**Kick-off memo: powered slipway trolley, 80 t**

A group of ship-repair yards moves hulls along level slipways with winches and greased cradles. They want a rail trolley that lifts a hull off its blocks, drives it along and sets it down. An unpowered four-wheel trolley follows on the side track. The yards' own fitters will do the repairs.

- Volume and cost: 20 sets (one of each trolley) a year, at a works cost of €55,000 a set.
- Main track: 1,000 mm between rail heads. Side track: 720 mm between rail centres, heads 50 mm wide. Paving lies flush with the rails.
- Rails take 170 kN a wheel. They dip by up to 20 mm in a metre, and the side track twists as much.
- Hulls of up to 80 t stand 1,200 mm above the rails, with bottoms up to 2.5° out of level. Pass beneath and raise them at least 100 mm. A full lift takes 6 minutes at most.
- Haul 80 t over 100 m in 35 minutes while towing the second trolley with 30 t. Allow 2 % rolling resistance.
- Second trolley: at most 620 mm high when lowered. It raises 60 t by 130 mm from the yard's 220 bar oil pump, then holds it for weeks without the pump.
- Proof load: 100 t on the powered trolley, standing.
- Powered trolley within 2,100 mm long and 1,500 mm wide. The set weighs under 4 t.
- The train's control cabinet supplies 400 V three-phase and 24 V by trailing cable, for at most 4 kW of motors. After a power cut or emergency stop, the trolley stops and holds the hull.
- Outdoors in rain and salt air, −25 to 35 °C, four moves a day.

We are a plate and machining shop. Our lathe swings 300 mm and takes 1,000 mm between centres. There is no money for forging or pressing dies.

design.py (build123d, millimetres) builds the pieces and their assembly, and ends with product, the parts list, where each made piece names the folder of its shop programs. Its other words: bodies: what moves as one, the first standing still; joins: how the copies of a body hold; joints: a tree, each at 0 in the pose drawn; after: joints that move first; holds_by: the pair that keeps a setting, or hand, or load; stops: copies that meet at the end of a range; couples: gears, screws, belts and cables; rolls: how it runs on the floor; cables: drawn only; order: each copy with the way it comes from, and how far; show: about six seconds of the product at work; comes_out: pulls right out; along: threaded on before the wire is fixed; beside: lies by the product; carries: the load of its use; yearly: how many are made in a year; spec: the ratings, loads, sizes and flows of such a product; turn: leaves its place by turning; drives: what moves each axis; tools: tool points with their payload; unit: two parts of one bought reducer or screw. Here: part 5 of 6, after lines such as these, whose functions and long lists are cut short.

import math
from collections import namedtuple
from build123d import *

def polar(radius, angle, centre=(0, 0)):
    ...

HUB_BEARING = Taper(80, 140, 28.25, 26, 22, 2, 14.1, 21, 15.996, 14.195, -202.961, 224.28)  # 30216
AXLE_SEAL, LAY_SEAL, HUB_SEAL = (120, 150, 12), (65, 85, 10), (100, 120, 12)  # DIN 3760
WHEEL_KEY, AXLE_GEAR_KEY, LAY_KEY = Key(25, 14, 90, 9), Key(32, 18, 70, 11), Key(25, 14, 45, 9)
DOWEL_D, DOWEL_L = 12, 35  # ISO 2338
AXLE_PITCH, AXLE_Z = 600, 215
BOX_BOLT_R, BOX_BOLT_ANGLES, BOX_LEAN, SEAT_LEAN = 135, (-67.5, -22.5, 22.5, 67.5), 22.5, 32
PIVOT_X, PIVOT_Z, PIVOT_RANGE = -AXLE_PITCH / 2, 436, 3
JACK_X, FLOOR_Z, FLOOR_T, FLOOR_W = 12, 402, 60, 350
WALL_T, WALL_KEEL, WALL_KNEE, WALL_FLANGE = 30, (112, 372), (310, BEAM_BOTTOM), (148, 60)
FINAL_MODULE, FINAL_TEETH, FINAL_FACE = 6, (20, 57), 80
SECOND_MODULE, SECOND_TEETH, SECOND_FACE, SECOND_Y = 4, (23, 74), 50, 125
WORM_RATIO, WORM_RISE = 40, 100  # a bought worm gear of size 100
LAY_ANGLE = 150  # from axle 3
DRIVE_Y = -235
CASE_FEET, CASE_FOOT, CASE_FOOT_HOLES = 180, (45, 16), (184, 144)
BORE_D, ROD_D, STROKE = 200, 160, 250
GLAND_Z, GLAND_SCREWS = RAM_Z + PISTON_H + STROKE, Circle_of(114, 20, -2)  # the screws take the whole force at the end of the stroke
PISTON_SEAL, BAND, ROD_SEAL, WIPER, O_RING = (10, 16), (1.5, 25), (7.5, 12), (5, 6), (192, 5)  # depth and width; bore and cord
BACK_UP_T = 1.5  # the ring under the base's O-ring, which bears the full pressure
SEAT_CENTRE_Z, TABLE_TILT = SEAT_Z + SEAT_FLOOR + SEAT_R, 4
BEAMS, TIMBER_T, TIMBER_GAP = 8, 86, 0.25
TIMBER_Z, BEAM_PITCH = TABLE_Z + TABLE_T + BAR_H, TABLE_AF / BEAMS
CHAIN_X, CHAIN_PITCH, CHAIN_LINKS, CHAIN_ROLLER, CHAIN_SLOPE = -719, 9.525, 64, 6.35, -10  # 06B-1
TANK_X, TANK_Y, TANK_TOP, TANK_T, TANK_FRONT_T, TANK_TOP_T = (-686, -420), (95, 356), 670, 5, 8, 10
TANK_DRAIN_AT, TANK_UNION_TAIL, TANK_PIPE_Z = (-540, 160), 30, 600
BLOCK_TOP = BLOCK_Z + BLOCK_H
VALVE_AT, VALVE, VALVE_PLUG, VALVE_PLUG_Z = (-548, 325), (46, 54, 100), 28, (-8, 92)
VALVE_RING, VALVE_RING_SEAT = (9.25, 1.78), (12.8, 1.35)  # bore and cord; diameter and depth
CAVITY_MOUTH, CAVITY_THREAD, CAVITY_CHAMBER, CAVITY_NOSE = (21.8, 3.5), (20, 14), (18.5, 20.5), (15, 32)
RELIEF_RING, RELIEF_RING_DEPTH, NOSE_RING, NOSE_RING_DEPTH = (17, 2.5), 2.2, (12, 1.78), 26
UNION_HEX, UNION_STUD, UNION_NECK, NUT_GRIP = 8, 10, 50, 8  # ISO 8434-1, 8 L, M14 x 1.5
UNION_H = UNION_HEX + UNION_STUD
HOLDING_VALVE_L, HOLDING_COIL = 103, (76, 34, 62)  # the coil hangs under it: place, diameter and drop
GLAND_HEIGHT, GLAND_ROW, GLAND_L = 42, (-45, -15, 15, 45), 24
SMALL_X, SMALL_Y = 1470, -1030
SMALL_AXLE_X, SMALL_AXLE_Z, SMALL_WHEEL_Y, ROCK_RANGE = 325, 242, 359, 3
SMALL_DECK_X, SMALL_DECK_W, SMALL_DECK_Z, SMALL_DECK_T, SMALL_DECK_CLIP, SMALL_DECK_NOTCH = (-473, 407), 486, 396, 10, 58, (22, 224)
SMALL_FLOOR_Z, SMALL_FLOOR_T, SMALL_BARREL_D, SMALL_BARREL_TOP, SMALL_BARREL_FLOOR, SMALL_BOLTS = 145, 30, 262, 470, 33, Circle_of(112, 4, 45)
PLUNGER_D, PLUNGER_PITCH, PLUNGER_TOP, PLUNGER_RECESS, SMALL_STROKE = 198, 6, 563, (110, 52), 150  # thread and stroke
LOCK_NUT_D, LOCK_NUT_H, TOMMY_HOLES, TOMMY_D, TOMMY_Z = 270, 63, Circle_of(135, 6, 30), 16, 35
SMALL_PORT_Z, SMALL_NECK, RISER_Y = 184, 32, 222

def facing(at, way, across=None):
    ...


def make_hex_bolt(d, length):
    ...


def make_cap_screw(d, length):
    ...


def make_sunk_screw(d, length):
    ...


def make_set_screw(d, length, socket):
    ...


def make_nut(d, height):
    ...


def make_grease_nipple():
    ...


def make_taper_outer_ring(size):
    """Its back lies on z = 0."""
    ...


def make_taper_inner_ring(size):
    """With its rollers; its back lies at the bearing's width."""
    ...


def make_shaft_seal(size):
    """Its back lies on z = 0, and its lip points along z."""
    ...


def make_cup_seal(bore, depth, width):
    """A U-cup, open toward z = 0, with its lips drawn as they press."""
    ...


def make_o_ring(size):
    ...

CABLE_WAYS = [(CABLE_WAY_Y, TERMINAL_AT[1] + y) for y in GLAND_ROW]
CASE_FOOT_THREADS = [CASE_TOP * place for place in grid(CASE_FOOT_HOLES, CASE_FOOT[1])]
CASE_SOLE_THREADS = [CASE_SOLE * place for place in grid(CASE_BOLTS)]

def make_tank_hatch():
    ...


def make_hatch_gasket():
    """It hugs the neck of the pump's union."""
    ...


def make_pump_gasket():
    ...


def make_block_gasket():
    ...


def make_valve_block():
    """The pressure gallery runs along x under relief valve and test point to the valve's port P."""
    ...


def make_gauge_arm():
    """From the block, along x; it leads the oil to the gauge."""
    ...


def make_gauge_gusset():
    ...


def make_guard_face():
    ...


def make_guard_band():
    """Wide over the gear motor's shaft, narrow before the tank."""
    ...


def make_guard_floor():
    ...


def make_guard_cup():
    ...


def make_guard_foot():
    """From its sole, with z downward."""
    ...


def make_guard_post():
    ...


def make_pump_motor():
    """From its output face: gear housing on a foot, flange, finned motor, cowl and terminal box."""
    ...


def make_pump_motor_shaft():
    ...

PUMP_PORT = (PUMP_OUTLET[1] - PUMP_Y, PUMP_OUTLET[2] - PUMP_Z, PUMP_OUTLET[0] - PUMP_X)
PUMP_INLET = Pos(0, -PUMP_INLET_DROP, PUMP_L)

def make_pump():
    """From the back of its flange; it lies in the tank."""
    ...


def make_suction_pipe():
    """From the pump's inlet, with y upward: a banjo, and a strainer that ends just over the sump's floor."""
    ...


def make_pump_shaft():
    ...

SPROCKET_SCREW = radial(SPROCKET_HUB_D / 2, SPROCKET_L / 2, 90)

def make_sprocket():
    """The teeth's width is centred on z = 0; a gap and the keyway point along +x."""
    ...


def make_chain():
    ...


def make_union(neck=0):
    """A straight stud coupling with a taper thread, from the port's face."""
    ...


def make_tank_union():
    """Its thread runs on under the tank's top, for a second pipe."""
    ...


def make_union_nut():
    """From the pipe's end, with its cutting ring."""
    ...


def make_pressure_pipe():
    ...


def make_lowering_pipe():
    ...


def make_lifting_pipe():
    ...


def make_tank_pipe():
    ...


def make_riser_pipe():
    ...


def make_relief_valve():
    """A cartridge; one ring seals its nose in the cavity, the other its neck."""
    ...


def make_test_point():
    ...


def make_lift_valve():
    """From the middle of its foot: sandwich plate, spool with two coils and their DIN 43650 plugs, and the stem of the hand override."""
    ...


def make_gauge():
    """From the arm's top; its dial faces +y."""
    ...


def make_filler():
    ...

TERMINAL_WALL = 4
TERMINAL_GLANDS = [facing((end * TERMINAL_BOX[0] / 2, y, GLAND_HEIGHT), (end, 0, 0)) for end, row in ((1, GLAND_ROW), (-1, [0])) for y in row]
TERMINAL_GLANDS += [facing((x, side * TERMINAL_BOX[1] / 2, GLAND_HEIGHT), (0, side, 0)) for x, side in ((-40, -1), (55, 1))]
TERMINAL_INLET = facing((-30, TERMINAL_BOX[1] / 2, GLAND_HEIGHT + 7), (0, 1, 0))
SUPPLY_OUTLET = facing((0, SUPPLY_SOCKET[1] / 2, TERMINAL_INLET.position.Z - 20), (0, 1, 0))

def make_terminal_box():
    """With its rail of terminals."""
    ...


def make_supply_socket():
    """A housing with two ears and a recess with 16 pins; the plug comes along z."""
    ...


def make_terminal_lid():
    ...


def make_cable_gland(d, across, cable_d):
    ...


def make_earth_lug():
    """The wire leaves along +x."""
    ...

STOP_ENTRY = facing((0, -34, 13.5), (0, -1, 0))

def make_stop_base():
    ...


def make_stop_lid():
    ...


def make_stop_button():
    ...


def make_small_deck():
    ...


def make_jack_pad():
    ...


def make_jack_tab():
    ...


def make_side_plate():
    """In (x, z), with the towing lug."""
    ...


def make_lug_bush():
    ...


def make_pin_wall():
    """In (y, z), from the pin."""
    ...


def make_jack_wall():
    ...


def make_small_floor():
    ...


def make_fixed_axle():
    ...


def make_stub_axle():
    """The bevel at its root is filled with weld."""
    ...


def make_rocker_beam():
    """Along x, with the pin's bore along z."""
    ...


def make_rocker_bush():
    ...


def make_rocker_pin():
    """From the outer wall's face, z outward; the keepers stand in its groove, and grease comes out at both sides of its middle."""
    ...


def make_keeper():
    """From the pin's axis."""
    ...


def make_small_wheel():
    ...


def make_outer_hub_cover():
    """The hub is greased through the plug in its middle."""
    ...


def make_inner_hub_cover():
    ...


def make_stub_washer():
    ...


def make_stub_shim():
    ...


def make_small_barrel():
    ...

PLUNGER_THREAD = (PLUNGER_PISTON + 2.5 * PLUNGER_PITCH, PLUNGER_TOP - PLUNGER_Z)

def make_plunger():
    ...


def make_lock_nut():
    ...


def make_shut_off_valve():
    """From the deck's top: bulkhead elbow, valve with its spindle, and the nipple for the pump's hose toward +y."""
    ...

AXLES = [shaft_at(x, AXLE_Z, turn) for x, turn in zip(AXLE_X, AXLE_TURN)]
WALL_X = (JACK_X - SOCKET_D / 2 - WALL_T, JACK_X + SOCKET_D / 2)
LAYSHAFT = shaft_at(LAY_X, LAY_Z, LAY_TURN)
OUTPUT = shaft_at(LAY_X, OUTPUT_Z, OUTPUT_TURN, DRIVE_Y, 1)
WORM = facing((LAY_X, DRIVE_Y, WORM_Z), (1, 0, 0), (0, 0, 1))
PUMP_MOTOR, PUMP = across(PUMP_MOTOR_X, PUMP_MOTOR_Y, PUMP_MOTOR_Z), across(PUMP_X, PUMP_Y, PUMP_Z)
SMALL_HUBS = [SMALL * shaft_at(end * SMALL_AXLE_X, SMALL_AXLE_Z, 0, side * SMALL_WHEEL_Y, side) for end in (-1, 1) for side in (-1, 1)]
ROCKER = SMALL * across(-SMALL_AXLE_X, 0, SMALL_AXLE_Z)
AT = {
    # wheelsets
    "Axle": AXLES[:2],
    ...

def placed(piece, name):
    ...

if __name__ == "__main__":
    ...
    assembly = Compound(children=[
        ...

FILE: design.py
        *placed(make_set_screw(16, 10, 8), "Oil plug"),  # Oil plug
        *placed(make_hatch_gasket(), "Hatch gasket"),  # Hatch gasket
        *placed(make_tank_hatch(), "Tank hatch"),  # Tank hatch
        *placed(make_hex_bolt(6, 16), "Hatch bolt"),  # Hatch bolt
        *placed(make_filler(), "Filler"),  # Filler
        *placed(make_pump_gasket(), "Pump gasket"),  # Pump gasket
        *placed(make_pump(), "Pump"),  # Pump
        *placed(make_suction_pipe(), "Suction pipe"),  # Suction pipe
        *placed(make_pump_shaft(), "Pump shaft"),  # Pump shaft
        *placed(make_hex_bolt(6, 16), "Pump bolt"),  # Pump bolt
        *placed(make_pump_motor(), "Pump motor"),  # Pump motor
        *placed(make_pump_motor_shaft(), "Pump motor shaft"),  # Pump motor shaft
        *placed(make_hex_bolt(10, 40), "Pump motor bolt"),  # Pump motor bolt
        *placed(make_nut(10, 8.4), "Pump motor nut"),  # Pump motor nut
        *placed(make_sprocket(), "Sprocket"),  # Sprocket
        *placed(make_set_screw(6, 8, 3), "Sprocket screw"),  # Sprocket screw
        *placed(make_chain(), "Chain"),  # Chain
        *placed(make_guard_face(), "Guard face"),  # Guard face
        *placed(make_guard_band(), "Guard band"),  # Guard band
        *placed(make_guard_floor(), "Guard floor"),  # Guard floor
        *placed(make_guard_cup(), "Guard cup"),  # Guard cup
        *placed(make_guard_foot(), "Guard foot"),  # Guard foot
        *placed(make_hex_bolt(8, 25), "Guard foot bolt"),  # Guard foot bolt
        *placed(make_guard_post(), "Guard post"),  # Guard post
        *placed(make_cap_screw(5, 12), "Guard screw"),  # Guard screw
        *placed(make_block_gasket(), "Block gasket"),  # Block gasket
        *placed(make_valve_block(), "Valve block"),  # Valve block
        *placed(make_cap_screw(8, 70), "Valve block screw"),  # Valve block screw
        *placed(make_gauge_arm(), "Gauge arm"),  # Gauge arm
        *placed(make_gauge_gusset(), "Gauge gusset"),  # Gauge gusset
        *placed(make_gauge(), "Pressure gauge"),  # Pressure gauge
        *placed(make_relief_valve(), "Relief valve"),  # Relief valve
        *placed(make_o_ring(RELIEF_RING), "Relief neck ring"),  # Relief neck ring
        *placed(make_o_ring(NOSE_RING), "Relief nose ring"),  # Relief nose ring
        *placed(make_set_screw(10, 8, 5), "Block plug"),  # Block plug
        *placed(make_test_point(), "Test point"),  # Test point
        *placed(make_o_ring(VALVE_RING), "Valve ring"),  # Valve ring
        *placed(make_lift_valve(), "Lift valve"),  # Lift valve
        *placed(make_cap_screw(5, 110), "Lift valve screw"),  # Lift valve screw
        *placed(make_union(), "Union"),  # Union
        *placed(make_tank_union(), "Tank union"),  # Tank union
        *placed(make_union(UNION_NECK), "Long union"),  # Long union
        *placed(make_pressure_pipe(), "Pressure pipe"),  # Pressure pipe
        *placed(make_lowering_pipe(), "Lowering pipe"),  # Lowering pipe
        *placed(make_lifting_pipe(), "Lifting pipe"),  # Lifting pipe
        *placed(make_tank_pipe(), "Tank pipe"),  # Tank pipe
        *placed(make_union_nut(), "Union nut"),  # Union nut
        *placed(make_terminal_box(), "Terminal box"),  # Terminal box
        *placed(make_terminal_lid(), "Terminal box lid"),  # Terminal box lid
        *placed(make_cap_screw(6, 16), "Terminal box screw"),  # Terminal box screw
        *placed(make_cable_gland(16, 20, 10), "Cable gland"),  # Cable gland
        *placed(make_supply_socket(), "Supply socket"),  # Supply socket
        *placed(make_cap_screw(5, 16), "Supply socket screw"),  # Supply socket screw
        *placed(make_cable_gland(25, 30, 16), "Supply gland"),  # Supply gland
        *placed(make_earth_lug(), "Earth lug"),  # Earth lug
        *placed(make_hex_bolt(6, 12), "Earth bolt"),  # Earth bolt
        *placed(make_stop_base(), "Emergency stop base"),  # Emergency stop base
        *placed(make_stop_lid(), "Emergency stop lid"),  # Emergency stop lid
        *placed(make_stop_button(), "Emergency stop button"),  # Emergency stop button
        *placed(make_cap_screw(4, 12), "Emergency stop screw"),  # Emergency stop screw
        *placed(make_small_deck(), "Small deck"),  # Small deck
        *placed(make_jack_pad(), "Jack pad"),  # Jack pad
        *placed(make_jack_tab(), "Jack tab"),  # Jack tab
        *placed(make_side_plate(), "Side plate"),  # Side plate
        *placed(make_lug_bush(), "Lug bush"),  # Lug bush
        *placed(make_pin_wall(), "Pin wall"),  # Pin wall
        *placed(make_jack_wall(), "Jack wall"),  # Jack wall
        *placed(make_small_floor(), "Small floor"),  # Small floor
        *placed(make_fixed_axle(), "Fixed axle"),  # Fixed axle
        *placed(make_rocker_beam(), "Rocker beam"),  # Rocker beam
        *placed(make_rocker_bush(), "Rocker bush"),  # Rocker bush
        *placed(make_stub_axle(), "Stub axle"),  # Stub axle
        *placed(make_rocker_pin(), "Rocker pin"),  # Rocker pin
        *placed(make_grease_nipple(), "Rocker nipple"),  # Rocker nipple
        *placed(make_keeper(), "Keeper"),  # Keeper
        *placed(make_hex_bolt(12, 25), "Keeper bolt"),  # Keeper bolt
        *placed(make_small_wheel(), "Small wheel"),  # Small wheel
        *placed(make_taper_outer_ring(HUB_BEARING), "Hub bearing outer ring"),  # Hub bearing outer ring
        *placed(make_taper_inner_ring(HUB_BEARING), "Hub bearing inner ring"),  # Hub bearing inner ring
        *placed(make_outer_hub_cover(), "Outer hub cover"),  # Outer hub cover
        *placed(make_set_screw(10, 8, 5), "Hub plug"),  # Hub plug
        *placed(make_inner_hub_cover(), "Inner hub cover"),  # Inner hub cover
        *placed(make_shaft_seal(HUB_SEAL), "Hub seal"),  # Hub seal
        *placed(make_hex_bolt(8, 20), "Hub cover bolt"),  # Hub cover bolt
        *placed(make_stub_shim(), "Stub shim"),  # Stub shim
        *placed(make_stub_washer(), "Stub washer"),  # Stub washer
        *placed(make_sunk_screw(10, 35), "Stub washer screw"),  # Stub washer screw
        *placed(make_small_barrel(), "Small barrel"),  # Small barrel
        *placed(make_hex_bolt(12, 50), "Small barrel bolt"),  # Small barrel bolt
        *placed(make_plunger(), "Plunger"),  # Plunger
        *placed(make_cup_seal(BORE_D - 2 * WIPER[0], *WIPER), "Plunger scraper"),  # Plunger scraper
        *placed(make_lock_nut(), "Lock nut"),  # Lock nut
        *placed(make_union(SMALL_NECK), "Barrel union"),  # Barrel union
        *placed(make_riser_pipe(), "Riser pipe"),  # Riser pipe
        *placed(make_shut_off_valve(), "Shut-off valve"),  # Shut-off valve
    ])


# ---------------------------------------------------------------- Pieces, as they are made or bought

S355, ALLOY, BRONZE = "structural steel S355", "alloy steel 42CrMo4", "phosphor bronze"
GREY, BLACK, OLIVE, STEEL = "#8f8e89 paint", "#2e2e2e paint", "#a9a85a paint", "steel"


def made(material, finish, *names):
    return {name: {"folder": name.lower().replace(" ", "_"), "material": material, "finish": finish} for name in names}


def standard(size, *names, finish="zinc steel"):
    return {name: {"bought": size, "finish": finish} for name in names}


def bought(what, material, finish, grams, *threads):
    return {"bought": what, "material": material, "finish": finish, "grams": grams, **({"threads": list(threads)} if threads else {})}


def thread(male, d, pitch, start, end, place=Pos(0, 0, 0)):
    return {"male": male, "d": d, "pitch": pitch, "from": list((place * Pos(0, 0, start)).position), "to": list((place * Pos(0, 0, end)).position)}


def bearing(name, what, outer_grams, inner_grams):
    return {f"{name} bearing {ring} ring": bought(what, "bearing steel 100Cr6", "ground steel", grams) for ring, grams in (("outer", outer_grams), ("inner", inner_grams))}


def seal(size, grams, weathered=False):
    return bought("rotary shaft seal {} x {} x {}, type A, nbr".format(*size) + (", stainless garter" if weathered else ""), "rubber", "black rubber", grams)


def key(size):
    return bought(f"parallel key DIN6885 A {size.width} x {size.height} x {size.length}, steel C45", "steel C45", "bright steel", round(size.width * size.height * (size.length - 0.21 * size.width) * 0.00785))


def union(what, neck, grams):
    return bought(f"{what} 8 L, M14 x 1.5 taper, 315 bar", "steel", "zinc steel", grams, thread(True, 14, 1.5, 0, -12), thread(True, 14, 1.5, neck + UNION_HEX, neck + UNION_H))


PAYLOAD_KG, WORKING_BAR, RELIEF_BAR = 80000, 260, 280
THERMAL_RELIEF_BAR = 330  # in the holding valve; it stays shut under the proof load of 100 t
TRAVEL_MOTOR = "three-phase induction brake motor IEC 112 M B3, 400 V 2.2 kW 950 rpm, 22 N m, spring brake 32 N m 24 V, thermal protector, IP55"
GEAR_MOTOR = "three-phase induction gear motor 400 V 1.1 kW S2, 500 rpm, 20 N m, slotted foot, thermal protector, IP55"
OIL_PUMP = "radial piston pump 3 cm3, 1.5 l/min, 315 bar"
WORM_GEAR = "worm gear reducer, size 100, 40 : 1, foot mounted, worm on top with oil scoops, 700 N m, 1400 N m peak, 15 kN on the output shaft, filled with oil"
COUPLING = "pin and bush coupling 115, 125 N m, bores 28"
TERMINALS = "terminal box 180 x 120 x 90, IP66, 16 terminals"
STOP_BUTTON = "emergency stop button in its box, 40 mm head, 2 NC, 10 A, IP65"

BALANCER_PLATES = ("Balancer web", "Balancer top flange", "Balancer bottom flange", "Balancer slope flange", "Balancer rib", "Balancer hook", "Cross web", "Cross top flange", "Cross bottom flange",
                   "Near front buffer", "Far front buffer", "Lower saddle")
FRAME_PLATES = ("Main web", "Doubler", "Bottom flange", "Far bottom flange", "Nose plate", "Shoulder plate", "Front top flange", "Rear top flange", "Stop flange", "Upper slope flange", "Lower slope flange", "Diagonal rib",
                "Beam rib", "Pivot gusset", "Frame hook", "Front wall", "Rear wall", "Wall flange", "Jack floor", "Socket", "Socket ring", "Lower deck", "Top deck", "Socket gusset", "Socket boss", "Pump arm", "Arm rib",
                "Front pump bar", "Rear pump bar", "Rear plate", "Strut", "Shelf prop", "Motor shelf", "Gear shelf", "Shelf gusset", "Near rear buffer", "Far rear buffer", "Buffer cap",
                "Cable arm", "Near hood side", "Far hood side", "Hood band")
TABLE_PLATES = ("Table plate", "Table hub", "Hub flange", "Ring half", "Table rib", "Rib flange", "Corner gusset", "Table hook", "Long bar", "Side bar", "Edge bar")
TIMBERS = ("Middle beam", "Plain beam", "Shoulder beam", "End beam")
TANK_PLATES = ("Pump bed", "Tank front", "Tank back", "Tank side", "Tank top", "Guard post", "Sump flange", "Sump wall", "Sump floor")
SMALL_PLATES = ("Small deck", "Jack pad", "Side plate", "Pin wall", "Jack wall", "Small floor", "Fixed axle")

PIECES = {
    **made(S355, GREY, *BALANCER_PLATES, *FRAME_PLATES, *TABLE_PLATES, *TANK_PLATES, "Axle box", "Box cover", "End plate", "Lock plate", "Lay housing", "Lay cover",
           "Hood lid", "Pan side", "Pan band", "Gear guard", "Guard cup", "Guard foot", "Jack barrel", "Jack gland", "Timber strip", "Tank hatch", "Pin washer"),
    **made("steel DC01", GREY, "Guard face", "Guard band", "Guard floor"),
    **made("steel DC01", "zinc steel", "Motor shim", "Gear shim"),

    **made("steel DC01", STEEL, "Stub shim", "Axle locating ring", "Lay locating ring"),
    **made("card", "grey card", "Pump gasket", "Block gasket"),  # oil-proof gasket paper
    **made("rubber NBR", "black rubber", "Hatch gasket", "Sump gasket"),
    **made(ALLOY, GREY, "Wheel", "Axle", "Drive axle", "Pivot pin", "Jack base"),
    **made(BRONZE, GREY, "Upper saddle"),
    **made(ALLOY, STEEL, "Outer collar", "Axle gear", "Layshaft", "Lay gear", "Pinion", "Table pivot", "Table keeper"),
    **made(ALLOY, "chrome", "Ram"),
    **made(S355, STEEL, "Stub washer"),
    **made(BRONZE, "bronze", "Ram seat", "Rocker bush"),
    **made("oak", "#f5ad58 paint", *TIMBERS),
    **made(S355, "#4a4a4a paint", "Valve block", "Gauge arm", "Gauge gusset"),
    **made("stainless steel 316", "stainless steel", "Pressure pipe", "Lowering pipe", "Lifting pipe", "Tank pipe", "Riser pipe"),
    **made(S355, BLACK, *SMALL_PLATES, "Rocker beam", "Stub axle"),
    **made(ALLOY, BLACK, "Small wheel"),
    **made(S355, "#6e6e6c paint", "Outer hub cover", "Inner hub cover", "Lug bush"),
    **made(S355, "#b4b4b0 paint", "Jack tab"),
    **made(S355, "#e8642c paint", "Keeper"),
    **made(ALLOY, "#7f7fd0 paint", "Rocker pin"),
    **made(ALLOY, OLIVE, "Small barrel", "Plunger", "Lock nut"),
    # Plated screws are 8.8, those of the jack and the table's keeper 10.9; they go in with thread locker, which also seals those that reach into oil.
    **standard("ISO4017 M6x10", "Hood lid bolt", "Pan bolt"),
    **standard("ISO4017 M6x12", "Earth bolt"),
    **standard("ISO4017 M6x16", "Hatch bolt", "Pump bolt", "Sump bolt", "Pivot pin screw"),
    **standard("ISO4017 M8x20", "Lay cover bolt", "Hub cover bolt"),
    **standard("ISO4017 M8x25", "Guard foot bolt"),
    **standard("ISO4017 M10x25", "Gear guard bolt"),
    **standard("ISO4017 M10x30", "Box cover bolt"),
    **standard("ISO4017 M10x40", "Travel motor bolt", "Pump motor bolt"),
    **standard("ISO4032 M10", "Travel motor nut", "Pump motor nut"),
    **standard("ISO4017 M12x25", "Keeper bolt"),
    **standard("ISO4017 M12x30", "Axle end bolt"),
    **standard("ISO4017 M12x35", "Table pivot bolt"),
    **standard("ISO4017 M12x40", "Gear case bolt"),
    **standard("ISO4017 M12x50", "Small barrel bolt"),
    **standard("ISO4017 M16x50", "Box bolt"),
    **standard("ISO4017 M16x65", "Balancer box bolt"),
    **standard("ISO4017 M16x80", "Jack bolt"),
    **standard("ISO4762 M4x12", "Emergency stop screw"),
    **standard("ISO4762 M5x12", "Guard screw"),
    **standard("ISO4762 M5x16", "Supply socket screw"),
    **standard("ISO4762 M5x110", "Lift valve screw"),
    **standard("ISO4762 M6x16", "Terminal box screw"),
    **standard("ISO4762 M8x70", "Valve block screw"),
    **standard("ISO4762 M12x25", "Saddle screw"),
    **standard("ISO4762 M12x70", "Gland screw"),
    **standard("ISO4762 M16x35", "Jack base screw"),
    **standard("ISO4762 M16x120", "Table keeper screw"),
    **standard("ISO10642 M8x25", "Pump bed screw"),
    **standard("ISO10642 M10x25", "Lay housing screw"),
    **standard("ISO10642 M10x35", "Stub washer screw"),
    **standard("ISO10642 M12x130", "Timber screw", finish="stainless steel"),
    **standard("ISO7040 M12", "Timber nut", finish="stainless steel"),
    **standard("ISO4026 M6x8", "Sprocket screw"),
    **standard(f"ISO2338 {DOWEL_D}x{DOWEL_L}", "Gear case dowel", finish="bright steel"),
    # O-rings are NBR, 90 Shore A.
    **{name: {"bought": "ORING {}x{}".format(*size), "finish": "black rubber"} for name, size in (("Jack O-ring", O_RING), ("Valve ring", VALVE_RING), ("Relief neck ring", RELIEF_RING), ("Relief nose ring", NOSE_RING))},
    **bearing("Axle", "spherical roller bearing 23022 W33, 110 x 170 x 45, with grease groove and holes", 1500, 2300),
    **bearing("Lay", "spherical roller bearing 22211, 55 x 100 x 25", 340, 500),
    **bearing("Hub", "taper roller bearing 30216, 80 x 140 x 28.25", 528, 1072),
    "Box seal": seal(AXLE_SEAL, 120, weathered=True), "Cover seal": seal(AXLE_SEAL, 120), "Lay seal": seal(LAY_SEAL, 45, weathered=True), "Hub seal": seal(HUB_SEAL, 75),
    "Wheel key": key(WHEEL_KEY), "Axle gear key": key(AXLE_GEAR_KEY), "Lay gear key": key(LAY_KEY),
    **{name: bought("cone-head grease nipple M10 x 1", "zinc steel", "zinc steel", 6, thread(True, 10, 1, 0, -5.5))
       for name in ("Grease nipple", "Pivot nipple", "Lay nipple", "Hood nipple", "Table nipple", "Rocker nipple")},
    "Oil plug": bought("taper screw plug DIN906 M16x1.5, steel, hexagon socket 8", "steel", "zinc steel", 13, thread(True, 16, 1.5, 0, -10)),
    **{name: bought("taper screw plug DIN906 M10x1, steel, hexagon socket 5", "steel", "zinc steel", 4, thread(True, 10, 1, 0, -8)) for name in ("Jack plug", "Block plug", "Hub plug")},
    "Gear case": bought(WORM_GEAR, "cast iron", GREY, 44000, *[thread(False, 12, 1.75, 0, -25, place) for place in CASE_SOLE_THREADS], *[thread(False, 10, 1.5, 0, -CASE_FOOT[1], place) for place in CASE_FOOT_THREADS]),
    "Worm": bought(WORM_GEAR, "steel", STEEL, 2300),
    "Output shaft": bought(WORM_GEAR, "steel", STEEL, 7900),
    "Coupling hub": bought(COUPLING, "cast iron", GREY, 2900),
    "Coupling flange": bought(COUPLING, "cast iron", GREY, 2500),
    "Travel motor": bought(TRAVEL_MOTOR, "aluminium", "#00c8f0 paint", 27000),
    "Travel motor rotor": bought(TRAVEL_MOTOR, "steel", STEEL, 12000),
    "Travel motor box": bought(TRAVEL_MOTOR, "aluminium", "#85859a paint", 600),
    "Travel motor foot": bought(TRAVEL_MOTOR, "aluminium", "#85859a paint", 2000),
    "Piston seal": bought("hydraulic piston seal 200 x 180 x 16, double acting, polyurethane, 400 bar", "TPU", "black rubber", 110),
    "Rod seal": bought("hydraulic rod seal 160 x 175 x 12, polyurethane u-cup, 400 bar", "TPU", "black rubber", 45),
    "Wiper": bought("rod wiper 160 x 170 x 6, polyurethane", "TPU", "black rubber", 15),
    "Plunger scraper": bought("bore scraper 200 x 190 x 6, polyurethane", "TPU", "black rubber", 18),
    "Piston band": {**bought("guide tape 25 x 1.5, resin-bonded fabric, 620 long", "phenolic laminate", "brown plastic", 30), "flexible": True},
    "Rod band": {**bought("guide tape 25 x 1.5, resin-bonded fabric, 505 long", "phenolic laminate", "brown plastic", 25), "flexible": True},
    "Back-up ring": {**bought(f"back-up ring {O_RING[0]} x {BORE_D} x {BACK_UP_T}, PTFE, scarf cut, 400 bar", "PTFE", "white plastic", 8), "flexible": True},
    "Holding valve": bought(f"solenoid seat valve, normally closed, free flow in, 24 V 20 W, with flow regulator 4 l/min and thermal relief {THERMAL_RELIEF_BAR} bar, 8 L, M14 x 1.5 taper, 350 bar", "steel", "zinc steel", 650,
                            thread(True, 14, 1.5, 0, -12), thread(True, 14, 1.5, HOLDING_VALVE_L - UNION_STUD, HOLDING_VALVE_L)),
    "Tank union": bought("bulkhead coupling 8 L, M14 x 1.5, with sealing edge, 315 bar", "steel", "zinc steel", 55, thread(True, 14, 1.5, 0, -TANK_UNION_TAIL), thread(True, 14, 1.5, UNION_HEX, UNION_H)),
    "Suction pipe": bought("suction banjo M20 x 1.5 with strainer", "steel", "zinc steel", 160, thread(True, 20, 1.5, 0, -12)),
    "Union": union("straight stud coupling", 0, 35),
    "Long union": union("long stud coupling", UNION_NECK, 125),
    "Barrel union": union("extended stud coupling", SMALL_NECK, 95),
    "Union nut": bought("union nut with cutting ring 8 L, M14 x 1.5", "steel", "zinc steel", 17, thread(False, 14, 1.5, -NUT_GRIP, 0)),
    "Pump": bought(OIL_PUMP, "steel", GREY, 3400, thread(False, 14, 1.5, 0, -16, facing(PUMP_PORT, (0, 1, 0))), thread(False, 20, 1.5, 0, -16, PUMP_INLET)),
    "Pump shaft": bought(OIL_PUMP, "steel", STEEL, 450),
    "Pump motor": bought(GEAR_MOTOR, "cast iron", GREY, 17000),
    "Pump motor shaft": bought(GEAR_MOTOR, "steel", STEEL, 1200),
    "Sprocket": bought("sprocket 06B-1, 15 teeth, bore 20, keyway 6", "steel C45", STEEL, 141, thread(False, 6, 1, 0, -7, SPROCKET_SCREW)),
    "Chain": bought(f"roller chain 06B-1, simplex, {CHAIN_LINKS} pitches", "steel", STEEL, 250),
    "Filler": bought("filler and breather cap M20 x 1.5 with dipstick", "PA6", "#eeeadc plastic", 35, thread(True, 20, 1.5, 0, -10)),
    "Relief valve": bought(f"cartridge relief valve ISO 7789 M20 x 1.5, set to {RELIEF_BAR} bar", "steel", "#4a4a4a paint", 520, thread(True, 20, 1.5, -CAVITY_MOUTH[1], -12)),
    "Test point": bought("test point M10 x 1, 400 bar, with cap", "brass", "brass", 65, thread(True, 10, 1, 0, -8)),
    "Pressure gauge": bought("pressure gauge 70, 0 to 400 bar, M12 x 1.5 below", "steel", "#6e6e6c paint", 260, thread(True, 12, 1.5, 0, -8)),
    "Lift valve": bought("solenoid valve 4/3, ISO 4401-03, 24 V 30 W, 315 bar, with two plugs and a relief sandwich in B, set to 30 bar", "steel", "#4a4a4a paint", 1600),
    "Shut-off valve": bought("shut-off valve with bulkhead elbow 8 L and hose nipple, 400 bar", "steel", "#d8cc14 paint", 380, thread(True, 14, 1.5, 0, -SMALL_DECK_T - UNION_STUD)),
    "Terminal box": bought(TERMINALS, "aluminium", GREY, 1200, *[thread(False, 16, 1.5, 0, -TERMINAL_WALL, place) for place in TERMINAL_GLANDS], thread(False, 25, 1.5, 0, -TERMINAL_WALL, TERMINAL_INLET)),
    "Supply socket": bought("16-pole keyed mains inlet connector 500 V 16 A, in its surface housing, IP65", "aluminium", GREY, 420, thread(False, 25, 1.5, 0, -10, SUPPLY_OUTLET)),
    "Supply gland": bought("polyamide gland M25 x 1.5 for a cable of 16 mm, IP68", "PA6", "black plastic", 16, thread(True, 25, 1.5, 0, -8)),
    "Terminal box lid": bought(TERMINALS, "aluminium", GREY, 330),
    "Cable gland": bought("cable gland M16 x 1.5, cable 4.5 to 10 mm, nylon, IP68", "PA6", "black plastic", 8, thread(True, 16, 1.5, 0, -8)),
    "Earth lug": bought("bare ring terminal 6 mm2, M6", "copper, tinned", "tin", 2.1),
    "Emergency stop base": bought(STOP_BUTTON, "PC", "grey plastic", 45, thread(False, 16, 1.5, 0, -2.5, STOP_ENTRY)),
    "Emergency stop lid": bought(STOP_BUTTON, "PC", "yellow plastic", 65),
    "Emergency stop button": bought(STOP_BUTTON, "PA6", "red plastic", 30),
}
PIECES["Plunger"]["threads"] = [thread(True, PLUNGER_D, PLUNGER_PITCH, *PLUNGER_THREAD)]
PIECES["Lock nut"]["threads"] = [thread(False, PLUNGER_D, PLUNGER_PITCH, 0, LOCK_NUT_H)]


# ---------------------------------------------------------------- Bodies and joins

def every(*names):
    return [f"{name}-{k + 1}" for name in names for k in range(len(AT[name]))]


def share(k, of, *names):
    """The k-th of so many equal shares of each piece's copies."""
    return [copy for name in names for copy in every(name)[k * len(AT[name]) // of:(k + 1) * len(AT[name]) // of]]


def paired(how, pieces, *hosts):
    """Joins each copy to the host of its own side or place; a piece that spans several hosts is joined to all of them."""
    out = []
    for a in (every(p) if isinstance(p, str) else p for p in pieces):
        for b in (every(h) if isinstance(h, str) else h for h in hosts):
            n = max(len(a), len(b))
            out += [[a[k * len(a) // n], b[k * len(b) // n], how] for k in range(n)]
    return out


WHEELSET = ("Axle bearing inner ring", "Outer collar", "Wheel key", "Wheel", "End plate", "Lock plate", "Axle end bolt")
AXLE_BOX = ("Axle box", "Axle bearing outer ring", "Axle locating ring", "Box seal", "Box cover", "Cover seal", "Box cover bolt", "Grease nipple")
SMALL_WHEEL = ("Small wheel", "Hub bearing outer ring", "Outer hub cover", "Hub plug", "Inner hub cover", "Hub seal", "Hub cover bolt")
ALL_AXLES, REAR_TOP_FLANGES = every("Axle", "Drive axle"), every("Rear top flange", "Stop flange")
FRONT_BUFFERS, REAR_BUFFERS = every("Near front buffer", "Far front buffer"), every("Near rear buffer", "Far rear buffer")
WALLS, PIPES = every("Front wall", "Rear wall"), every("Pressure pipe", "Lowering pipe", "Lifting pipe", "Tank pipe", "Riser pipe")
BOTTOM_FLANGES, HOOD_SIDES = every("Bottom flange", "Far bottom flange"), every("Near hood side", "Far hood side")

BODIES = {
    "frame": every("Jack floor"),  # it also takes the small trolley's frame, which is a vehicle of its own
    "balancer": every(*BALANCER_PLATES, "Pivot pin", "Pivot nipple", "Pin washer", "Pivot pin screw", "Balancer box bolt") + share(0, 2, "Buffer cap") + share(0, 3, *AXLE_BOX) + share(1, 3, *AXLE_BOX),
    "wheelset 1": share(0, 2, "Axle") + share(0, 3, *WHEELSET),
    "wheelset 2": share(1, 2, "Axle") + share(1, 3, *WHEELSET),
    "wheelset 3": every("Drive axle", "Axle gear", "Axle gear key") + share(2, 3, *WHEELSET),
    "layshaft": every("Layshaft", "Lay gear", "Lay gear key", "Lay bearing inner ring"),
    "worm wheel": every("Output shaft", "Pinion"),
    "worm": every("Worm", "Coupling hub", "Coupling flange", "Travel motor rotor"),
    "ram": every("Ram", "Ram seat", "Table keeper", "Table keeper screw") + share(0, 2, "Piston seal", "Piston band"),
    "table": every(*TABLE_PLATES, *TIMBERS, "Table pivot", "Table pivot bolt", "Table nipple", "Timber strip", "Timber screw", "Timber nut"),
    "pump drive": every("Pump motor shaft") + share(0, 2, "Sprocket", "Sprocket screw"),
    "pump shaft": every("Pump shaft") + share(1, 2, "Sprocket", "Sprocket screw"),
    "rocking axle": every("Rocker beam", "Rocker bush", "Stub axle") + share(0, 2, "Hub bearing inner ring", "Stub shim", "Stub washer", "Stub washer screw"),
    **{f"small wheel {k + 1}": share(k, 4, *SMALL_WHEEL) for k in range(4)},
    "plunger": every("Plunger", "Plunger scraper") + share(1, 2, "Piston seal", "Piston band"),
    "lock nut": every("Lock nut"),
}

JOINS = [
    # MAG fillet welds with legs of 0.7 times the thinner plate, 14 at most, on both sides where the torch reaches; the stub axles are welded through their bevels.
    # Inside the socket and the table's hub the legs are 5, clear of the jack's base and the table's pivot.
    *paired("weld", ["Balancer top flange", "Balancer bottom flange", "Balancer slope flange", "Balancer rib", "Balancer hook", "Cross web", "Cross top flange"], "Balancer web"),
    *paired("weld", ["Balancer rib", "Lower saddle"], "Balancer top flange"),
    *paired("weld", ["Balancer rib", "Cross bottom flange"], "Balancer bottom flange"),
    *paired("weld", ["Cross top flange", "Cross bottom flange"], "Cross web"),
    *paired("weld", [FRONT_BUFFERS], every("Balancer slope flange")[::2]),
    *paired("weld", [REAR_BUFFERS, "Rear plate", "Diagonal rib"], "Upper slope flange"),
    *paired("weld", ["Buffer cap"], FRONT_BUFFERS + REAR_BUFFERS),
    *paired("weld", ["Doubler", BOTTOM_FLANGES, "Nose plate", "Shoulder plate", "Front top flange", REAR_TOP_FLANGES, "Upper slope flange", "Lower slope flange", "Diagonal rib", "Beam rib", "Pivot gusset",
                     "Frame hook", "Front wall", "Rear wall", "Lower deck"], "Main web"),
    *paired("weld", ["Beam rib", "Pivot gusset", "Nose plate"], BOTTOM_FLANGES),
    # The side beams' flanges run unbroken: they are welded through at the deck and at the knee, and the toes are ground smooth.
    *paired("weld", ["Front top flange", REAR_TOP_FLANGES], "Lower deck"),
    *paired("weld", ["Lower slope flange", "Rear wall"], BOTTOM_FLANGES),
    *paired("weld", ["Wall flange", "Jack floor", "Lower deck"], WALLS),
    *paired("weld", ["Jack floor", "Top deck", "Socket gusset", "Socket ring"], "Socket"),
    *paired("weld", ["Lower deck", "Socket gusset", "Socket boss"], "Top deck"),
    *paired("weld", ["Nose plate", "Arm rib", "Front pump bar", "Rear pump bar"], "Pump arm"),
    *paired("weld", ["Strut", "Shelf prop"], "Rear plate", "Motor shelf"),
    *paired("weld", ["Gear shelf", "Shelf gusset"], ["Main web-1"]),
    *paired("weld", ["Shelf gusset", "Near hood side"], "Gear shelf"),
    *paired("weld", ["Hood band", "Rear plate"], HOOD_SIDES),
    *paired("weld", ["Pan band"], "Pan side"),
    *paired("weld", ["Cable arm"], ["Main web-2"]),
    *paired("weld", ["Table hub", "Ring half", "Table rib", "Corner gusset", "Table hook", "Long bar", "Side bar", "Edge bar"], "Table plate"),
    *paired("weld", ["Hub flange", "Table rib"], "Table hub"),
    *paired("weld", ["Rib flange"], "Table rib"),
    *paired("weld", [every("Table rib")[:3]], ["Ring half-2"]),
    *paired("weld", [every("Table rib")[3:]], ["Ring half-1"]),
    *paired("weld", ["Tank front", "Tank back", "Tank side"], "Pump bed", "Tank top"),
    *paired("weld", ["Tank side"], "Tank front", "Tank back"),
    *paired("weld", ["Guard post"], "Tank front"),
    *paired("weld", ["Sump flange", "Sump floor"], "Sump wall"),
    *paired("weld", ["Guard band", "Guard floor", "Guard cup"], "Guard face"),
    *paired("weld", ["Guard foot"], "Guard band"),
    *paired("weld", ["Valve block", "Gauge gusset"], "Gauge arm"),
    *paired("weld", ["Small deck", ["Pin wall-1"], ["Pin wall-2"], ["Jack wall-1"], ["Jack wall-2"], "Small floor", "Fixed axle", "Lug bush"], "Side plate"),
    *paired("weld", ["Jack wall"], "Small floor"),
    *paired("weld", ["Small deck", "Jack tab"], "Jack pad"),
    *paired("weld", ["Stub axle"], "Rocker beam"),
    # Press fits; the gears and the bearings' inner rings go on warm.
    *paired("press", ["Wheel", "Axle bearing inner ring"], ALL_AXLES),
    *paired("press", ["Box seal"], "Axle box"),
    *paired("press", ["Cover seal"], "Box cover"),
    *paired("press", ["Axle gear"], "Drive axle"),
    *paired("press", ["Lay gear", "Lay bearing inner ring"], "Layshaft"),
    *paired("press", ["Lay seal"], "Lay housing"),
    *paired("press", ["Pinion"], "Output shaft"),
    *paired("press", ["Coupling hub"], "Worm"),
    *paired("press", ["Gear case dowel"], "Gear case"),
    *paired("press", ["Coupling flange"], "Travel motor rotor"),
    *paired("press", ["Ram seat"], "Ram"),
    *paired("press", ["Pivot pin"], "Lower saddle"),
    *paired("press", ["Hub bearing inner ring"], ["Stub axle-1", "Stub axle-2", "Fixed axle-1", "Fixed axle-1"]),
    *paired("press", ["Rocker bush"], "Rocker beam"),
    *paired("press", ["Hub bearing outer ring"], "Small wheel"),
    *paired("press", ["Hub seal"], "Inner hub cover"),
    # Each nut drives a cutting ring into its pipe and stays free to turn; ring and nut are drawn as one
    *paired("crimp", ["Union nut"], PIPES),
]


# ---------------------------------------------------------------- Order of assembly

UP, DOWN, FRONT, REAR, NEAR, FAR = (0, 0, 1), (0, 0, -1), (-1, 0, 0), (1, 0, 0), (0, -1, 0), (0, 1, 0)
SIDES = (NEAR, FAR)


def first(copies):
    return [{"put": copies}]


def put(copies, way, travel=400, **more):
    return [{"put": copies, "from": list(way), "travel": travel, **more}]


def singly(copies, way, travel=400):
    return [step for copy in copies for step in put([copy], way, travel)]


def own_axis(copy, axis="z_dir"):
    name, number = copy.rsplit("-", 1)
    return tuple(round(v, 4) + 0.0 for v in getattr(Plane(AT[name][int(number) - 1]), axis))


def squarely(copies, sense=1, travel=400, axis="z_dir"):
    """Each copy comes along its own axis; those that share a direction go in one step."""
    ways = {copy: own_axis(copy, axis) for copy in copies}
    return [step for way in dict.fromkeys(ways.values()) for step in put([c for c in copies if ways[c] == way], [sense * v + 0.0 for v in way], travel)]


def in_turn(copies, sense=1, travel=400):
    return [step for copy in copies for step in squarely([copy], sense, travel)]


def screws(copies):
    return squarely(copies, 1, 140)


def aside(name, steps, way, travel=600, **more):
    return [{"group": name, "steps": steps}, *put([f"@{name}"], way, travel, **more)]


def wound(copies):
    return [{"put": copies, "in_place": "wound"}]


def by_path(copies, *moves):
    """The moves lead from its place outward."""
    return [{"put": copies, "path": [list(move) for move in moves]}]


def place_of(copy):
    name, number = copy.rsplit("-", 1)
    return AT[name][int(number) - 1].position


def round_corner(copy, length, *moves):
    """Its last move is along its own axis."""
    return by_path([copy], [length * v for v in own_axis(copy)], *moves)


def piped(k, *moves):
    """The nuts are threaded onto the pipe before it is laid between its unions."""
    return by_path([PIPES[k]], *moves) + [{"put": share(k, len(PIPES), "Union nut"), "along": PIPES[k]}]


def side_beam(s):
    own = lambda *names: share(s, 2, *names)
    flanges = own("Nose plate", "Shoulder plate", "Front top flange", "Upper slope flange", "Lower slope flange") + [REAR_TOP_FLANGES[s]]
    steps = first(own("Main web")) + put(own("Doubler"), SIDES[s]) + put([BOTTOM_FLANGES[s]], DOWN, 500) + in_turn(flanges)
    return aside(f"side beam {s + 1}", steps + singly(own("Beam rib", "Diagonal rib", "Pivot gusset", "Frame hook"), SIDES[s]), SIDES[s])


def axle_ends(k):
    """Bearings, boxes and collars go onto both ends of axle k; each outer seal follows over its collar, back first."""
    steps = []
    for s, way in enumerate(SIDES):
        own, n, back = lambda *names: share(2 * k + s, 6, *names), 2 * k + s + 1, SIDES[1 - s]
        inner, outer = (put([copy], back) if s == 0 else [] for copy in share(k, 3, "Axle locating ring"))
        box = first(own("Axle box")) + screws(own("Grease nipple")) + outer + put(own("Axle bearing inner ring", "Axle bearing outer ring"), back) + inner
        box += aside(f"box cover {n}", first(own("Box cover")) + put(own("Cover seal"), way), back) + screws(own("Box cover bolt"))
        steps += aside(f"axle box {n}", box, way) + put(own("Outer collar"), way) + put(own("Box seal"), way)
    return steps


def wheels(k):
    own = lambda *names: share(k, 3, *names)
    return squarely(own("Wheel key"), 1, 40) + squarely(own("Wheel")) + squarely(own("End plate")) + squarely(own("Lock plate")) + screws(own("Axle end bolt"))


def seat_opening(end):
    x, z = polar(1, 270 + end * SEAT_LEAN)
    return round(x, 5), 0, round(z, 5)


def idle_wheelset(k):
    steps = first(share(k, 2, "Axle")) + axle_ends(k) + wheels(k)
    return aside(f"wheelset {k + 1}", steps, seat_opening(2 * k - 1)) + screws(share(k, 2, "Balancer box bolt"))


def small_wheel(k):
    own, way = lambda *names: share(k, 4, *names), SIDES[k % 2]
    steps = first(own("Small wheel"))
    for n in (2 * k, 2 * k + 1):
        rings = share(n, 8, "Hub bearing outer ring", "Hub bearing inner ring")
        steps += put(rings, own_axis(rings[0]))
    steps += aside(f"inner hub cover {k + 1}", first(own("Inner hub cover")) + squarely(own("Hub seal"), -1), SIDES[1 - k % 2]) + screws(share(2 * k + 1, 8, "Hub cover bolt"))
    return (aside(f"small wheel {k + 1}", steps, way, 300) + put(own("Stub shim"), way, 150) + put(own("Stub washer"), way, 150) + screws(own("Stub washer screw"))
            + put(own("Outer hub cover"), way, 150) + screws(share(2 * k, 8, "Hub cover bolt")) + screws(own("Hub plug")))


MAIN_FRAME = [
    *first(every("Jack floor")), *singly(every("Socket", "Socket ring"), UP), *put(WALLS[:1], FRONT), *put(WALLS[1:], REAR), *squarely(every("Wall flange")), *side_beam(0), *side_beam(1),
    *singly(every("Lower deck", "Top deck"), UP), *put(every("Socket gusset"), UP), *put(every("Socket boss"), UP),
    *put(every("Pump arm"), FRONT), *put(every("Arm rib"), UP), *put(every("Front pump bar", "Rear pump bar"), UP),
    *put(every("Gear shelf"), FAR, 300), *put(every("Shelf gusset"), FAR, 300), *put(every("Cable arm"), FAR),
    *aside("hood", first(every("Hood band")) + put(HOOD_SIDES[:1], NEAR) + put(HOOD_SIDES[1:], FAR), REAR), *squarely(every("Rear plate")), *squarely(every("Strut")), *put(every("Shelf prop"), UP), *put(every("Motor shelf"), UP),
    *put(REAR_BUFFERS, REAR), *put(share(1, 2, "Buffer cap"), REAR), *put(every("Upper saddle"), DOWN), *screws(every("Saddle screw")),
]

DRIVE_AXLE = [*first(every("Drive axle")), *squarely(every("Axle gear key"), 1, 40), *put(every("Axle gear"), NEAR, 700), *axle_ends(2)]

LAYSHAFT_STEPS = [*first(every("Layshaft")), *squarely(every("Lay gear key"), 1, 40), *put(every("Lay gear"), NEAR)]

WORM_GEAR_STEPS = [
    *first(every("Gear case", "Worm", "Output shaft")), *put(every("Pinion"), FAR),
    *put(every("Coupling hub", "Coupling flange"), REAR),
]

TRAVEL_DRIVE = [
    # Layshaft and drive axle are lifted in together, in mesh.
    *aside("gears", [*DRIVE_AXLE, *aside("layshaft", LAYSHAFT_STEPS, (*polar(1, LAY_ANGLE)[:1], 0, polar(1, LAY_ANGLE)[1]))], seat_opening(1)),
    *[step for copy in every("Box bolt") for step in round_corner(copy, 130, (0, 0, -400) if place_of(copy).X < AXLE_PITCH - 1 else (300, 0, -300))],
    # A fitting cone on each journal leads the seal's lip onto its track, and comes out through the empty housing.
    *[step for s, way in enumerate(SIDES) for step in aside(f"lay housing {s + 1}", first(share(s, 2, "Lay housing")) + squarely(share(s, 2, "Lay seal")), way)],
    *put(["Lay locating ring-1"], NEAR), *[step for s, way in enumerate(SIDES) for step in put(share(s, 2, "Lay bearing outer ring", "Lay bearing inner ring"), way)], *put(["Lay locating ring-2"], NEAR),
    *screws(every("Lay housing screw")), *squarely(every("Lay cover")), *screws(every("Lay cover bolt", "Lay nipple")),
    *put(every("Gear shim"), UP), *aside("worm gear", WORM_GEAR_STEPS, UP), *screws(every("Gear case bolt")), *squarely(every("Gear case dowel"), 1, 60),
    *by_path(every("Hood lid"), (0, 0, 10), (0, 150, 0), (0, 0, 200)), *screws(every("Hood lid bolt", "Hood nipple")), *put(every("Gear guard"), FAR, 200),
    *[step for copy in every("Gear guard bolt") for step in round_corner(copy, 35, (0, 200, 0), (0, 0, 200))],
    *aside("pan", first(every("Pan band")) + put(["Pan side-1"], NEAR) + put(["Pan side-2"], FAR), seat_opening(1)), *screws(every("Pan bolt")),
    *put(every("Motor shim"), UP, 100), *put(every("Travel motor", "Travel motor rotor", "Travel motor foot", "Travel motor box"), REAR), *screws(every("Travel motor bolt")),
    *[step for copy in every("Travel motor nut") for step in round_corner(copy, 14, (0, place_of(copy).Y - DRIVE_Y, 0))], *wheels(2),
]

BALANCER = [
    *first(every("Cross web")), *put(every("Cross top flange"), UP), *put(every("Cross bottom flange"), DOWN), *put(["Balancer web-1"], NEAR), *put(["Balancer web-2"], FAR),
    *squarely(every("Balancer top flange")), *squarely(every("Balancer bottom flange")), *squarely(every("Balancer slope flange")),
    *[step for s, way in enumerate(SIDES) for step in put(share(s, 2, "Balancer rib", "Balancer hook"), way)],
    *put(FRONT_BUFFERS, FRONT), *put(share(0, 2, "Buffer cap"), FRONT), *put(every("Lower saddle"), UP), *idle_wheelset(0), *idle_wheelset(1),
]

JACK_STEPS = [
    *first(every("Jack barrel")), *screws(every("Jack plug")),
    *aside("jack base", first(every("Jack base")) + wound(every("Back-up ring")) + put(["Jack O-ring-1"], UP, 40), DOWN), *screws(every("Jack base screw")),
    *aside("ram", first(every("Ram")) + put(["Piston seal-1"], DOWN, 110) + wound(share(0, 2, "Piston band")), UP),
    *aside("gland", first(every("Jack gland")) + put(["Jack O-ring-2"], DOWN, 60) + wound(every("Rod band")) + put(every("Rod seal"), DOWN, 60) + put(every("Wiper"), UP, 60), UP), *screws(every("Gland screw")),
    *put(every("Ram seat"), UP),
]

PUMP_UNIT = [
    *aside("tank", first(every("Pump bed")) + singly(every("Tank front", "Tank side", "Tank back", "Tank top"), UP) + squarely(every("Guard post")), UP), *screws(every("Pump bed screw")),
    *put(every("Pump gasket"), FRONT), *put(every("Pump", "Pump shaft"), FRONT), *screws(every("Pump bolt")),
    *singly(every("Hatch gasket", "Tank hatch"), UP), *screws(every("Hatch bolt")), *screws(["Long union-1", "Tank union-1"]), *put(every("Block gasket"), UP),
    *aside("valve block", first(every("Valve block")) + put(every("Gauge arm"), NEAR) + put(every("Gauge gusset"), DOWN) + screws(every("Union", "Block plug")), UP), *screws(every("Valve block screw")),
    *piped(3, (0, 0, -15), (-64, -26, 0), (0, 0, -200)), *by_path(every("Suction pipe"), (13, 0, 0), (0, 0, -200)), *screws(every("Filler")), *put(every("Sump gasket"), DOWN, 100),
    *aside("sump", first(every("Sump wall")) + put(every("Sump flange"), UP) + put(every("Sump floor"), DOWN) + screws(every("Oil plug")), DOWN, 100), *screws(every("Sump bolt")),
    *aside("relief valve", first(every("Relief valve")) + singly(every("Relief neck ring", "Relief nose ring"), DOWN, 40), UP, 140), *screws(every("Test point")),
    *aside("lift valve", first(every("Lift valve")) + put(every("Valve ring"), DOWN, 20), UP), *screws(every("Lift valve screw")),
    *[step for k in (2, 1, 0) for step in piped(k, (0, 0, 120))], *screws(every("Pressure gauge")),
    *put(every("Pump motor", "Pump motor shaft"), FRONT, 600), *screws(every("Pump motor bolt")), *screws(every("Pump motor nut")), *put(every("Sprocket"), FRONT), *screws(every("Sprocket screw")),
    *wound(every("Chain")),  # it is laid on open and closed by a connecting link
    *aside("chain guard", first(every("Guard face")) + singly(every("Guard band", "Guard floor", "Guard cup", "Guard foot"), REAR), FRONT), *screws(every("Guard screw", "Guard foot bolt")),
]

BOX_GLANDS, (STOP_GLAND, *WALL_GLANDS) = every("Cable gland")[:len(TERMINAL_GLANDS)], every("Cable gland")[len(TERMINAL_GLANDS):]

WIRING = [
    {"group": "terminal box", "steps": first(every("Terminal box")) + screws([*BOX_GLANDS, "Supply gland-1"])}, *by_path(["@terminal box"], (5, 0, 0), (0, 30, 0), (100, 0, 0), (0, 0, 300)),
    *screws(every("Terminal box screw")), *put(every("Terminal box lid"), REAR, 150),
    *put(every("Emergency stop base"), UP), *screws([STOP_GLAND]), *screws(every("Emergency stop screw")), *put(every("Emergency stop lid", "Emergency stop button"), UP),
    *screws(WALL_GLANDS), *put(every("Earth lug"), REAR, 60), *screws(every("Earth bolt")),
    *put(every("Supply socket"), REAR, 100), *screws(every("Supply socket screw")), *screws(["Supply gland-2"]),
]

TABLE = [
    *first(every("Table plate")), *singly(every("Table hub", "Ring half"), DOWN), *put(every("Table rib"), DOWN), *put(every("Hub flange"), DOWN), *put(every("Rib flange"), DOWN),
    *put(every("Corner gusset", "Table hook"), DOWN), *put(every("Long bar", "Side bar", "Edge bar"), UP), *put(every("Table pivot"), DOWN), *screws(every("Table pivot bolt")),
    *screws(every("Table nipple")),
]

TIMBER_STEPS = [*singly(every(*TIMBERS), UP), *put(every("Timber strip"), UP), *screws(every("Timber screw")),
                *[step for copy in every("Timber nut") for step in round_corner(copy, 150, (0, place_of(copy).Y, 0))]]

SMALL_TROLLEY = [
    *first(every("Small floor")), *put(["Jack wall-1"], FRONT), *put(["Jack wall-2"], REAR), *put(["Side plate-1"], NEAR), *put(["Side plate-2"], FAR),
    *put(every("Pin wall"), UP), *put(every("Fixed axle"), NEAR, 800), *squarely(every("Lug bush")), *singly(every("Small deck", "Jack pad", "Jack tab"), UP),
    *aside("rocking axle", first(every("Rocker beam")) + squarely(every("Stub axle")) + put(every("Rocker bush"), FRONT), NEAR, 800), *aside("rocker pin", first(every("Rocker pin")) + screws(every("Rocker nipple")), FRONT),
    *[step for copy in every("Keeper") for step in by_path([copy], [20 * v for v in own_axis(copy, "x_dir")], (-200, 0, 0))], *screws(every("Keeper bolt")),
    *put(every("Small barrel"), UP), *screws(every("Small barrel bolt")), *screws(every("Barrel union")), *screws(every("Shut-off valve")), *piped(4, (0, 120, 0)),
    *aside("plunger", first(every("Plunger")) + put(["Piston seal-2"], DOWN, 80) + wound(share(1, 2, "Piston band") + every("Plunger scraper")), UP), *put(every("Lock nut"), UP),
    *[step for k in range(4) for step in small_wheel(k)],
]

ORDER = [
    *MAIN_FRAME, *WIRING, *TRAVEL_DRIVE, *aside("jack", JACK_STEPS, UP, 700), *screws(every("Jack bolt")), *screws(["Holding valve-1", "Long union-2"]), *PUMP_UNIT,
    *aside("balancer", BALANCER, DOWN, 500), *[step for s, way in enumerate(SIDES) for step in aside(f"pivot pin {s + 1}", first(share(s, 2, "Pivot pin")) + screws(share(s, 2, "Pivot nipple")), way)],
    *squarely(every("Pin washer"), 1, 100), *screws(every("Pivot pin screw")),
    *aside("table", TABLE, UP), *put(every("Table keeper"), UP, 200), *screws(every("Table keeper screw")), *TIMBER_STEPS, *aside("small trolley", SMALL_TROLLEY, NEAR),
]


# ---------------------------------------------------------------- Axes and cables

def hinge(name, on_body, moves, place, axis=FAR, **more):
    return {"name": name, "type": "hinge", "on": on_body, "moves": moves, "at": list(place.position), "axis": list(axis), **more}


def cable(d, finish, *points):
    """Each point is (x, y, z, heading)."""
    return {"d": d, "finish": finish, "through": [["frame", list(p[:3]), list(p[3])] for p in points]}


def through_gland(k, inside=37.5, name="Cable gland"):
    """From the terminals inside a box to the gland's mouth."""
    return [(*(AT[name][k] * Pos(0, 0, z)).position, own_axis(f"{name}-{k + 1}")) for z in (-inside, GLAND_L)]


def into_gland(*gland):
    return [(*point[:3], tuple(0.0 - v for v in point[3])) for point in through_gland(*gland)[::-1]]


def through_walls(k):
    return *through_gland(k), (WALL_X[1] + WALL_T + 2, *CABLE_WAYS[k], FRONT), (WALL_X[0] - GLAND_L, *CABLE_WAYS[k], FRONT)


def to_valve_plug(k):
    """Behind the tank and up the valve's far side."""
    x, y, z = VALVE_AT[0] + VALVE[0] / 2 + 12, TANK_Y[1] + 16 + 8 * k, BLOCK_TOP + VALVE_PLUG_Z[k]
    return (-440, y, 590 - 12 * k, FRONT), (x, y, z - 45, UP), (x, VALVE_AT[1] + VALVE_PLUG / 2, z, NEAR)


def oil_way(start, end):
    return {"of": "hydraulic oil", "bar": WORKING_BAR, "in": list(start), "out": list(end), "bore": 4}


TRAVEL_RATIO = WORM_RATIO * SECOND_TEETH[1] / SECOND_TEETH[0] * FINAL_TEETH[1] / FINAL_TEETH[0]
TRAVEL_EFFICIENCY = 0.63
JACK_NEWTONS, RELIEF_NEWTONS = (round(bar / 10 * math.pi * BORE_D ** 2 / 4, -3) for bar in (WORKING_BAR, RELIEF_BAR))

product = {
    "name": "Self-propelled slipway trolley",
    "yearly": 20,
    "pieces": PIECES,
    "bodies": BODIES,
    "joins": JOINS,
    "joints": [
        hinge("balancer", "frame", "balancer", Pos(PIVOT_X, 0, PIVOT_Z), range=[-PIVOT_RANGE, PIVOT_RANGE]),
        hinge("axle 1", "balancer", "wheelset 1", AXLES[0]),
        hinge("axle 2", "balancer", "wheelset 2", AXLES[1]),
        hinge("axle 3", "frame", "wheelset 3", AXLES[2]),
        hinge("layshaft", "frame", "layshaft", LAYSHAFT),
        hinge("worm wheel", "frame", "worm wheel", OUTPUT),
        hinge("worm", "frame", "worm", WORM, REAR),
        {"name": "lift", "type": "slide", "on": "frame", "moves": "ram", "at": [JACK_X, 0, GLAND_Z], "axis": list(UP), "range": [0, STROKE]},
        {"name": "table", "type": "ball", "on": "ram", "moves": "table", "at": [JACK_X, 0, SEAT_CENTRE_Z], "axis": list(UP), "after": {"lift": 60}, "holds_by": "load",
         "range": {"tilt": [-TABLE_TILT, TABLE_TILT], "lean": [-TABLE_TILT, TABLE_TILT], "turn": [-180, 180]}},
        hinge("pump drive", "frame", "pump drive", PUMP_MOTOR, REAR),
        hinge("pump", "frame", "pump shaft", PUMP, REAR),
        hinge("rocking axle", "frame", "rocking axle", ROCKER, REAR, range=[-ROCK_RANGE, ROCK_RANGE]),
        *[hinge(f"small wheel {k + 1}", "rocking axle" if k < 2 else "frame", f"small wheel {k + 1}", hub) for k, hub in enumerate(SMALL_HUBS)],
        {"name": "small lift", "type": "slide", "on": "frame", "moves": "plunger", "at": [SMALL_X, SMALL_Y, SMALL_BARREL_TOP], "axis": list(UP), "range": [0, SMALL_STROKE], "comes_out": True},
        {"name": "lock nut", "type": "screw", "on": "plunger", "moves": "lock nut", "at": [SMALL_X, SMALL_Y, SMALL_BARREL_TOP], "axis": list(UP), "pitch": PLUNGER_PITCH,
         "range": [-360 * SMALL_STROKE / PLUNGER_PITCH, 0], "after": {"small lift": SMALL_STROKE}},
    ],
    "stops": [
        *[{"joint": "balancer", "at": end * PIVOT_RANGE, "between": ["Lower saddle-1", "Upper saddle-1"]} for end in (-1, 1)],
        {"joint": "lift", "at": 0, "between": ["Ram-1", "Jack base-1"]},
        {"joint": "lift", "at": STROKE, "between": ["Ram-1", "Jack gland-1"]},
        *[{"joint": f"table.{way}", "at": end * TABLE_TILT, "between": ["Table pivot-1", "Ram-1"]} for way in ("tilt", "lean") for end in (-1, 1)],
        *[{"joint": "rocking axle", "at": end * ROCK_RANGE, "between": ["Rocker beam-1", "Side plate-1"]} for end in (-1, 1)],
        {"joint": "small lift", "at": 0, "between": ["Plunger-1", "Small barrel-1"]},
    ],
    "couples": [
        {"follows": "layshaft", "drive": "axle 3", "ratio": -FINAL_TEETH[1] / FINAL_TEETH[0], "between": ["Layshaft-1", "Axle gear-1"]},
        {"follows": "worm wheel", "drive": "layshaft", "ratio": -SECOND_TEETH[1] / SECOND_TEETH[0], "between": ["Pinion-1", "Lay gear-1"]},
        {"follows": "worm", "drive": "worm wheel", "ratio": -WORM_RATIO, "between": ["Worm-1", "Output shaft-1"], "unit": True},
        {"follows": "pump", "drive": "pump drive", "between": ["Sprocket-2", "Sprocket-1"], "belt": "Chain-1"},
    ],
    "rolls": {"along": list(REAR), "driven_by": "axle 3",
              "wheels": [*[[f"axle {k + 1}", *share(k, 3, "Wheel")] for k in range(3)], *[[f"small wheel {k + 1}", f"Small wheel-{k + 1}"] for k in range(4)]]},
    # The jack's brake is the seat valve in its port, which opens only while the lowering solenoid is on.
    # The small jack is single-acting, is fed by a pump outside the trolley, and is held by its shut-off valve and lock nut
    "drives": [
        {"joint": "axle 3", "by": ["Travel motor-1", "Travel motor rotor-1"], "rated": round(22 * TRAVEL_RATIO * TRAVEL_EFFICIENCY, -2), "peak": round(46 * TRAVEL_RATIO * TRAVEL_EFFICIENCY, -2),
         "speed": round(950 * 6 / TRAVEL_RATIO, 1), "brake": True},
        {"joint": "lift", "by": ["Jack barrel-1", "Ram-1"], "rated": JACK_NEWTONS, "peak": RELIEF_NEWTONS, "speed": 0.8, "brake": True},
        {"joint": "pump drive", "by": ["Pump motor-1", "Pump motor shaft-1"], "rated": 20, "peak": 40, "speed": 3000},
        {"joint": "small lift", "by": ["Small barrel-1", "Plunger-1"], "rated": JACK_NEWTONS, "peak": RELIEF_NEWTONS, "speed": 0.8, "brake": True},
    ],
    "tools": [{"on": "Middle beam-1", "at": [JACK_X - 1, 0, TIMBER_Z + TIMBER_T], "payload_kg": PAYLOAD_KG}],
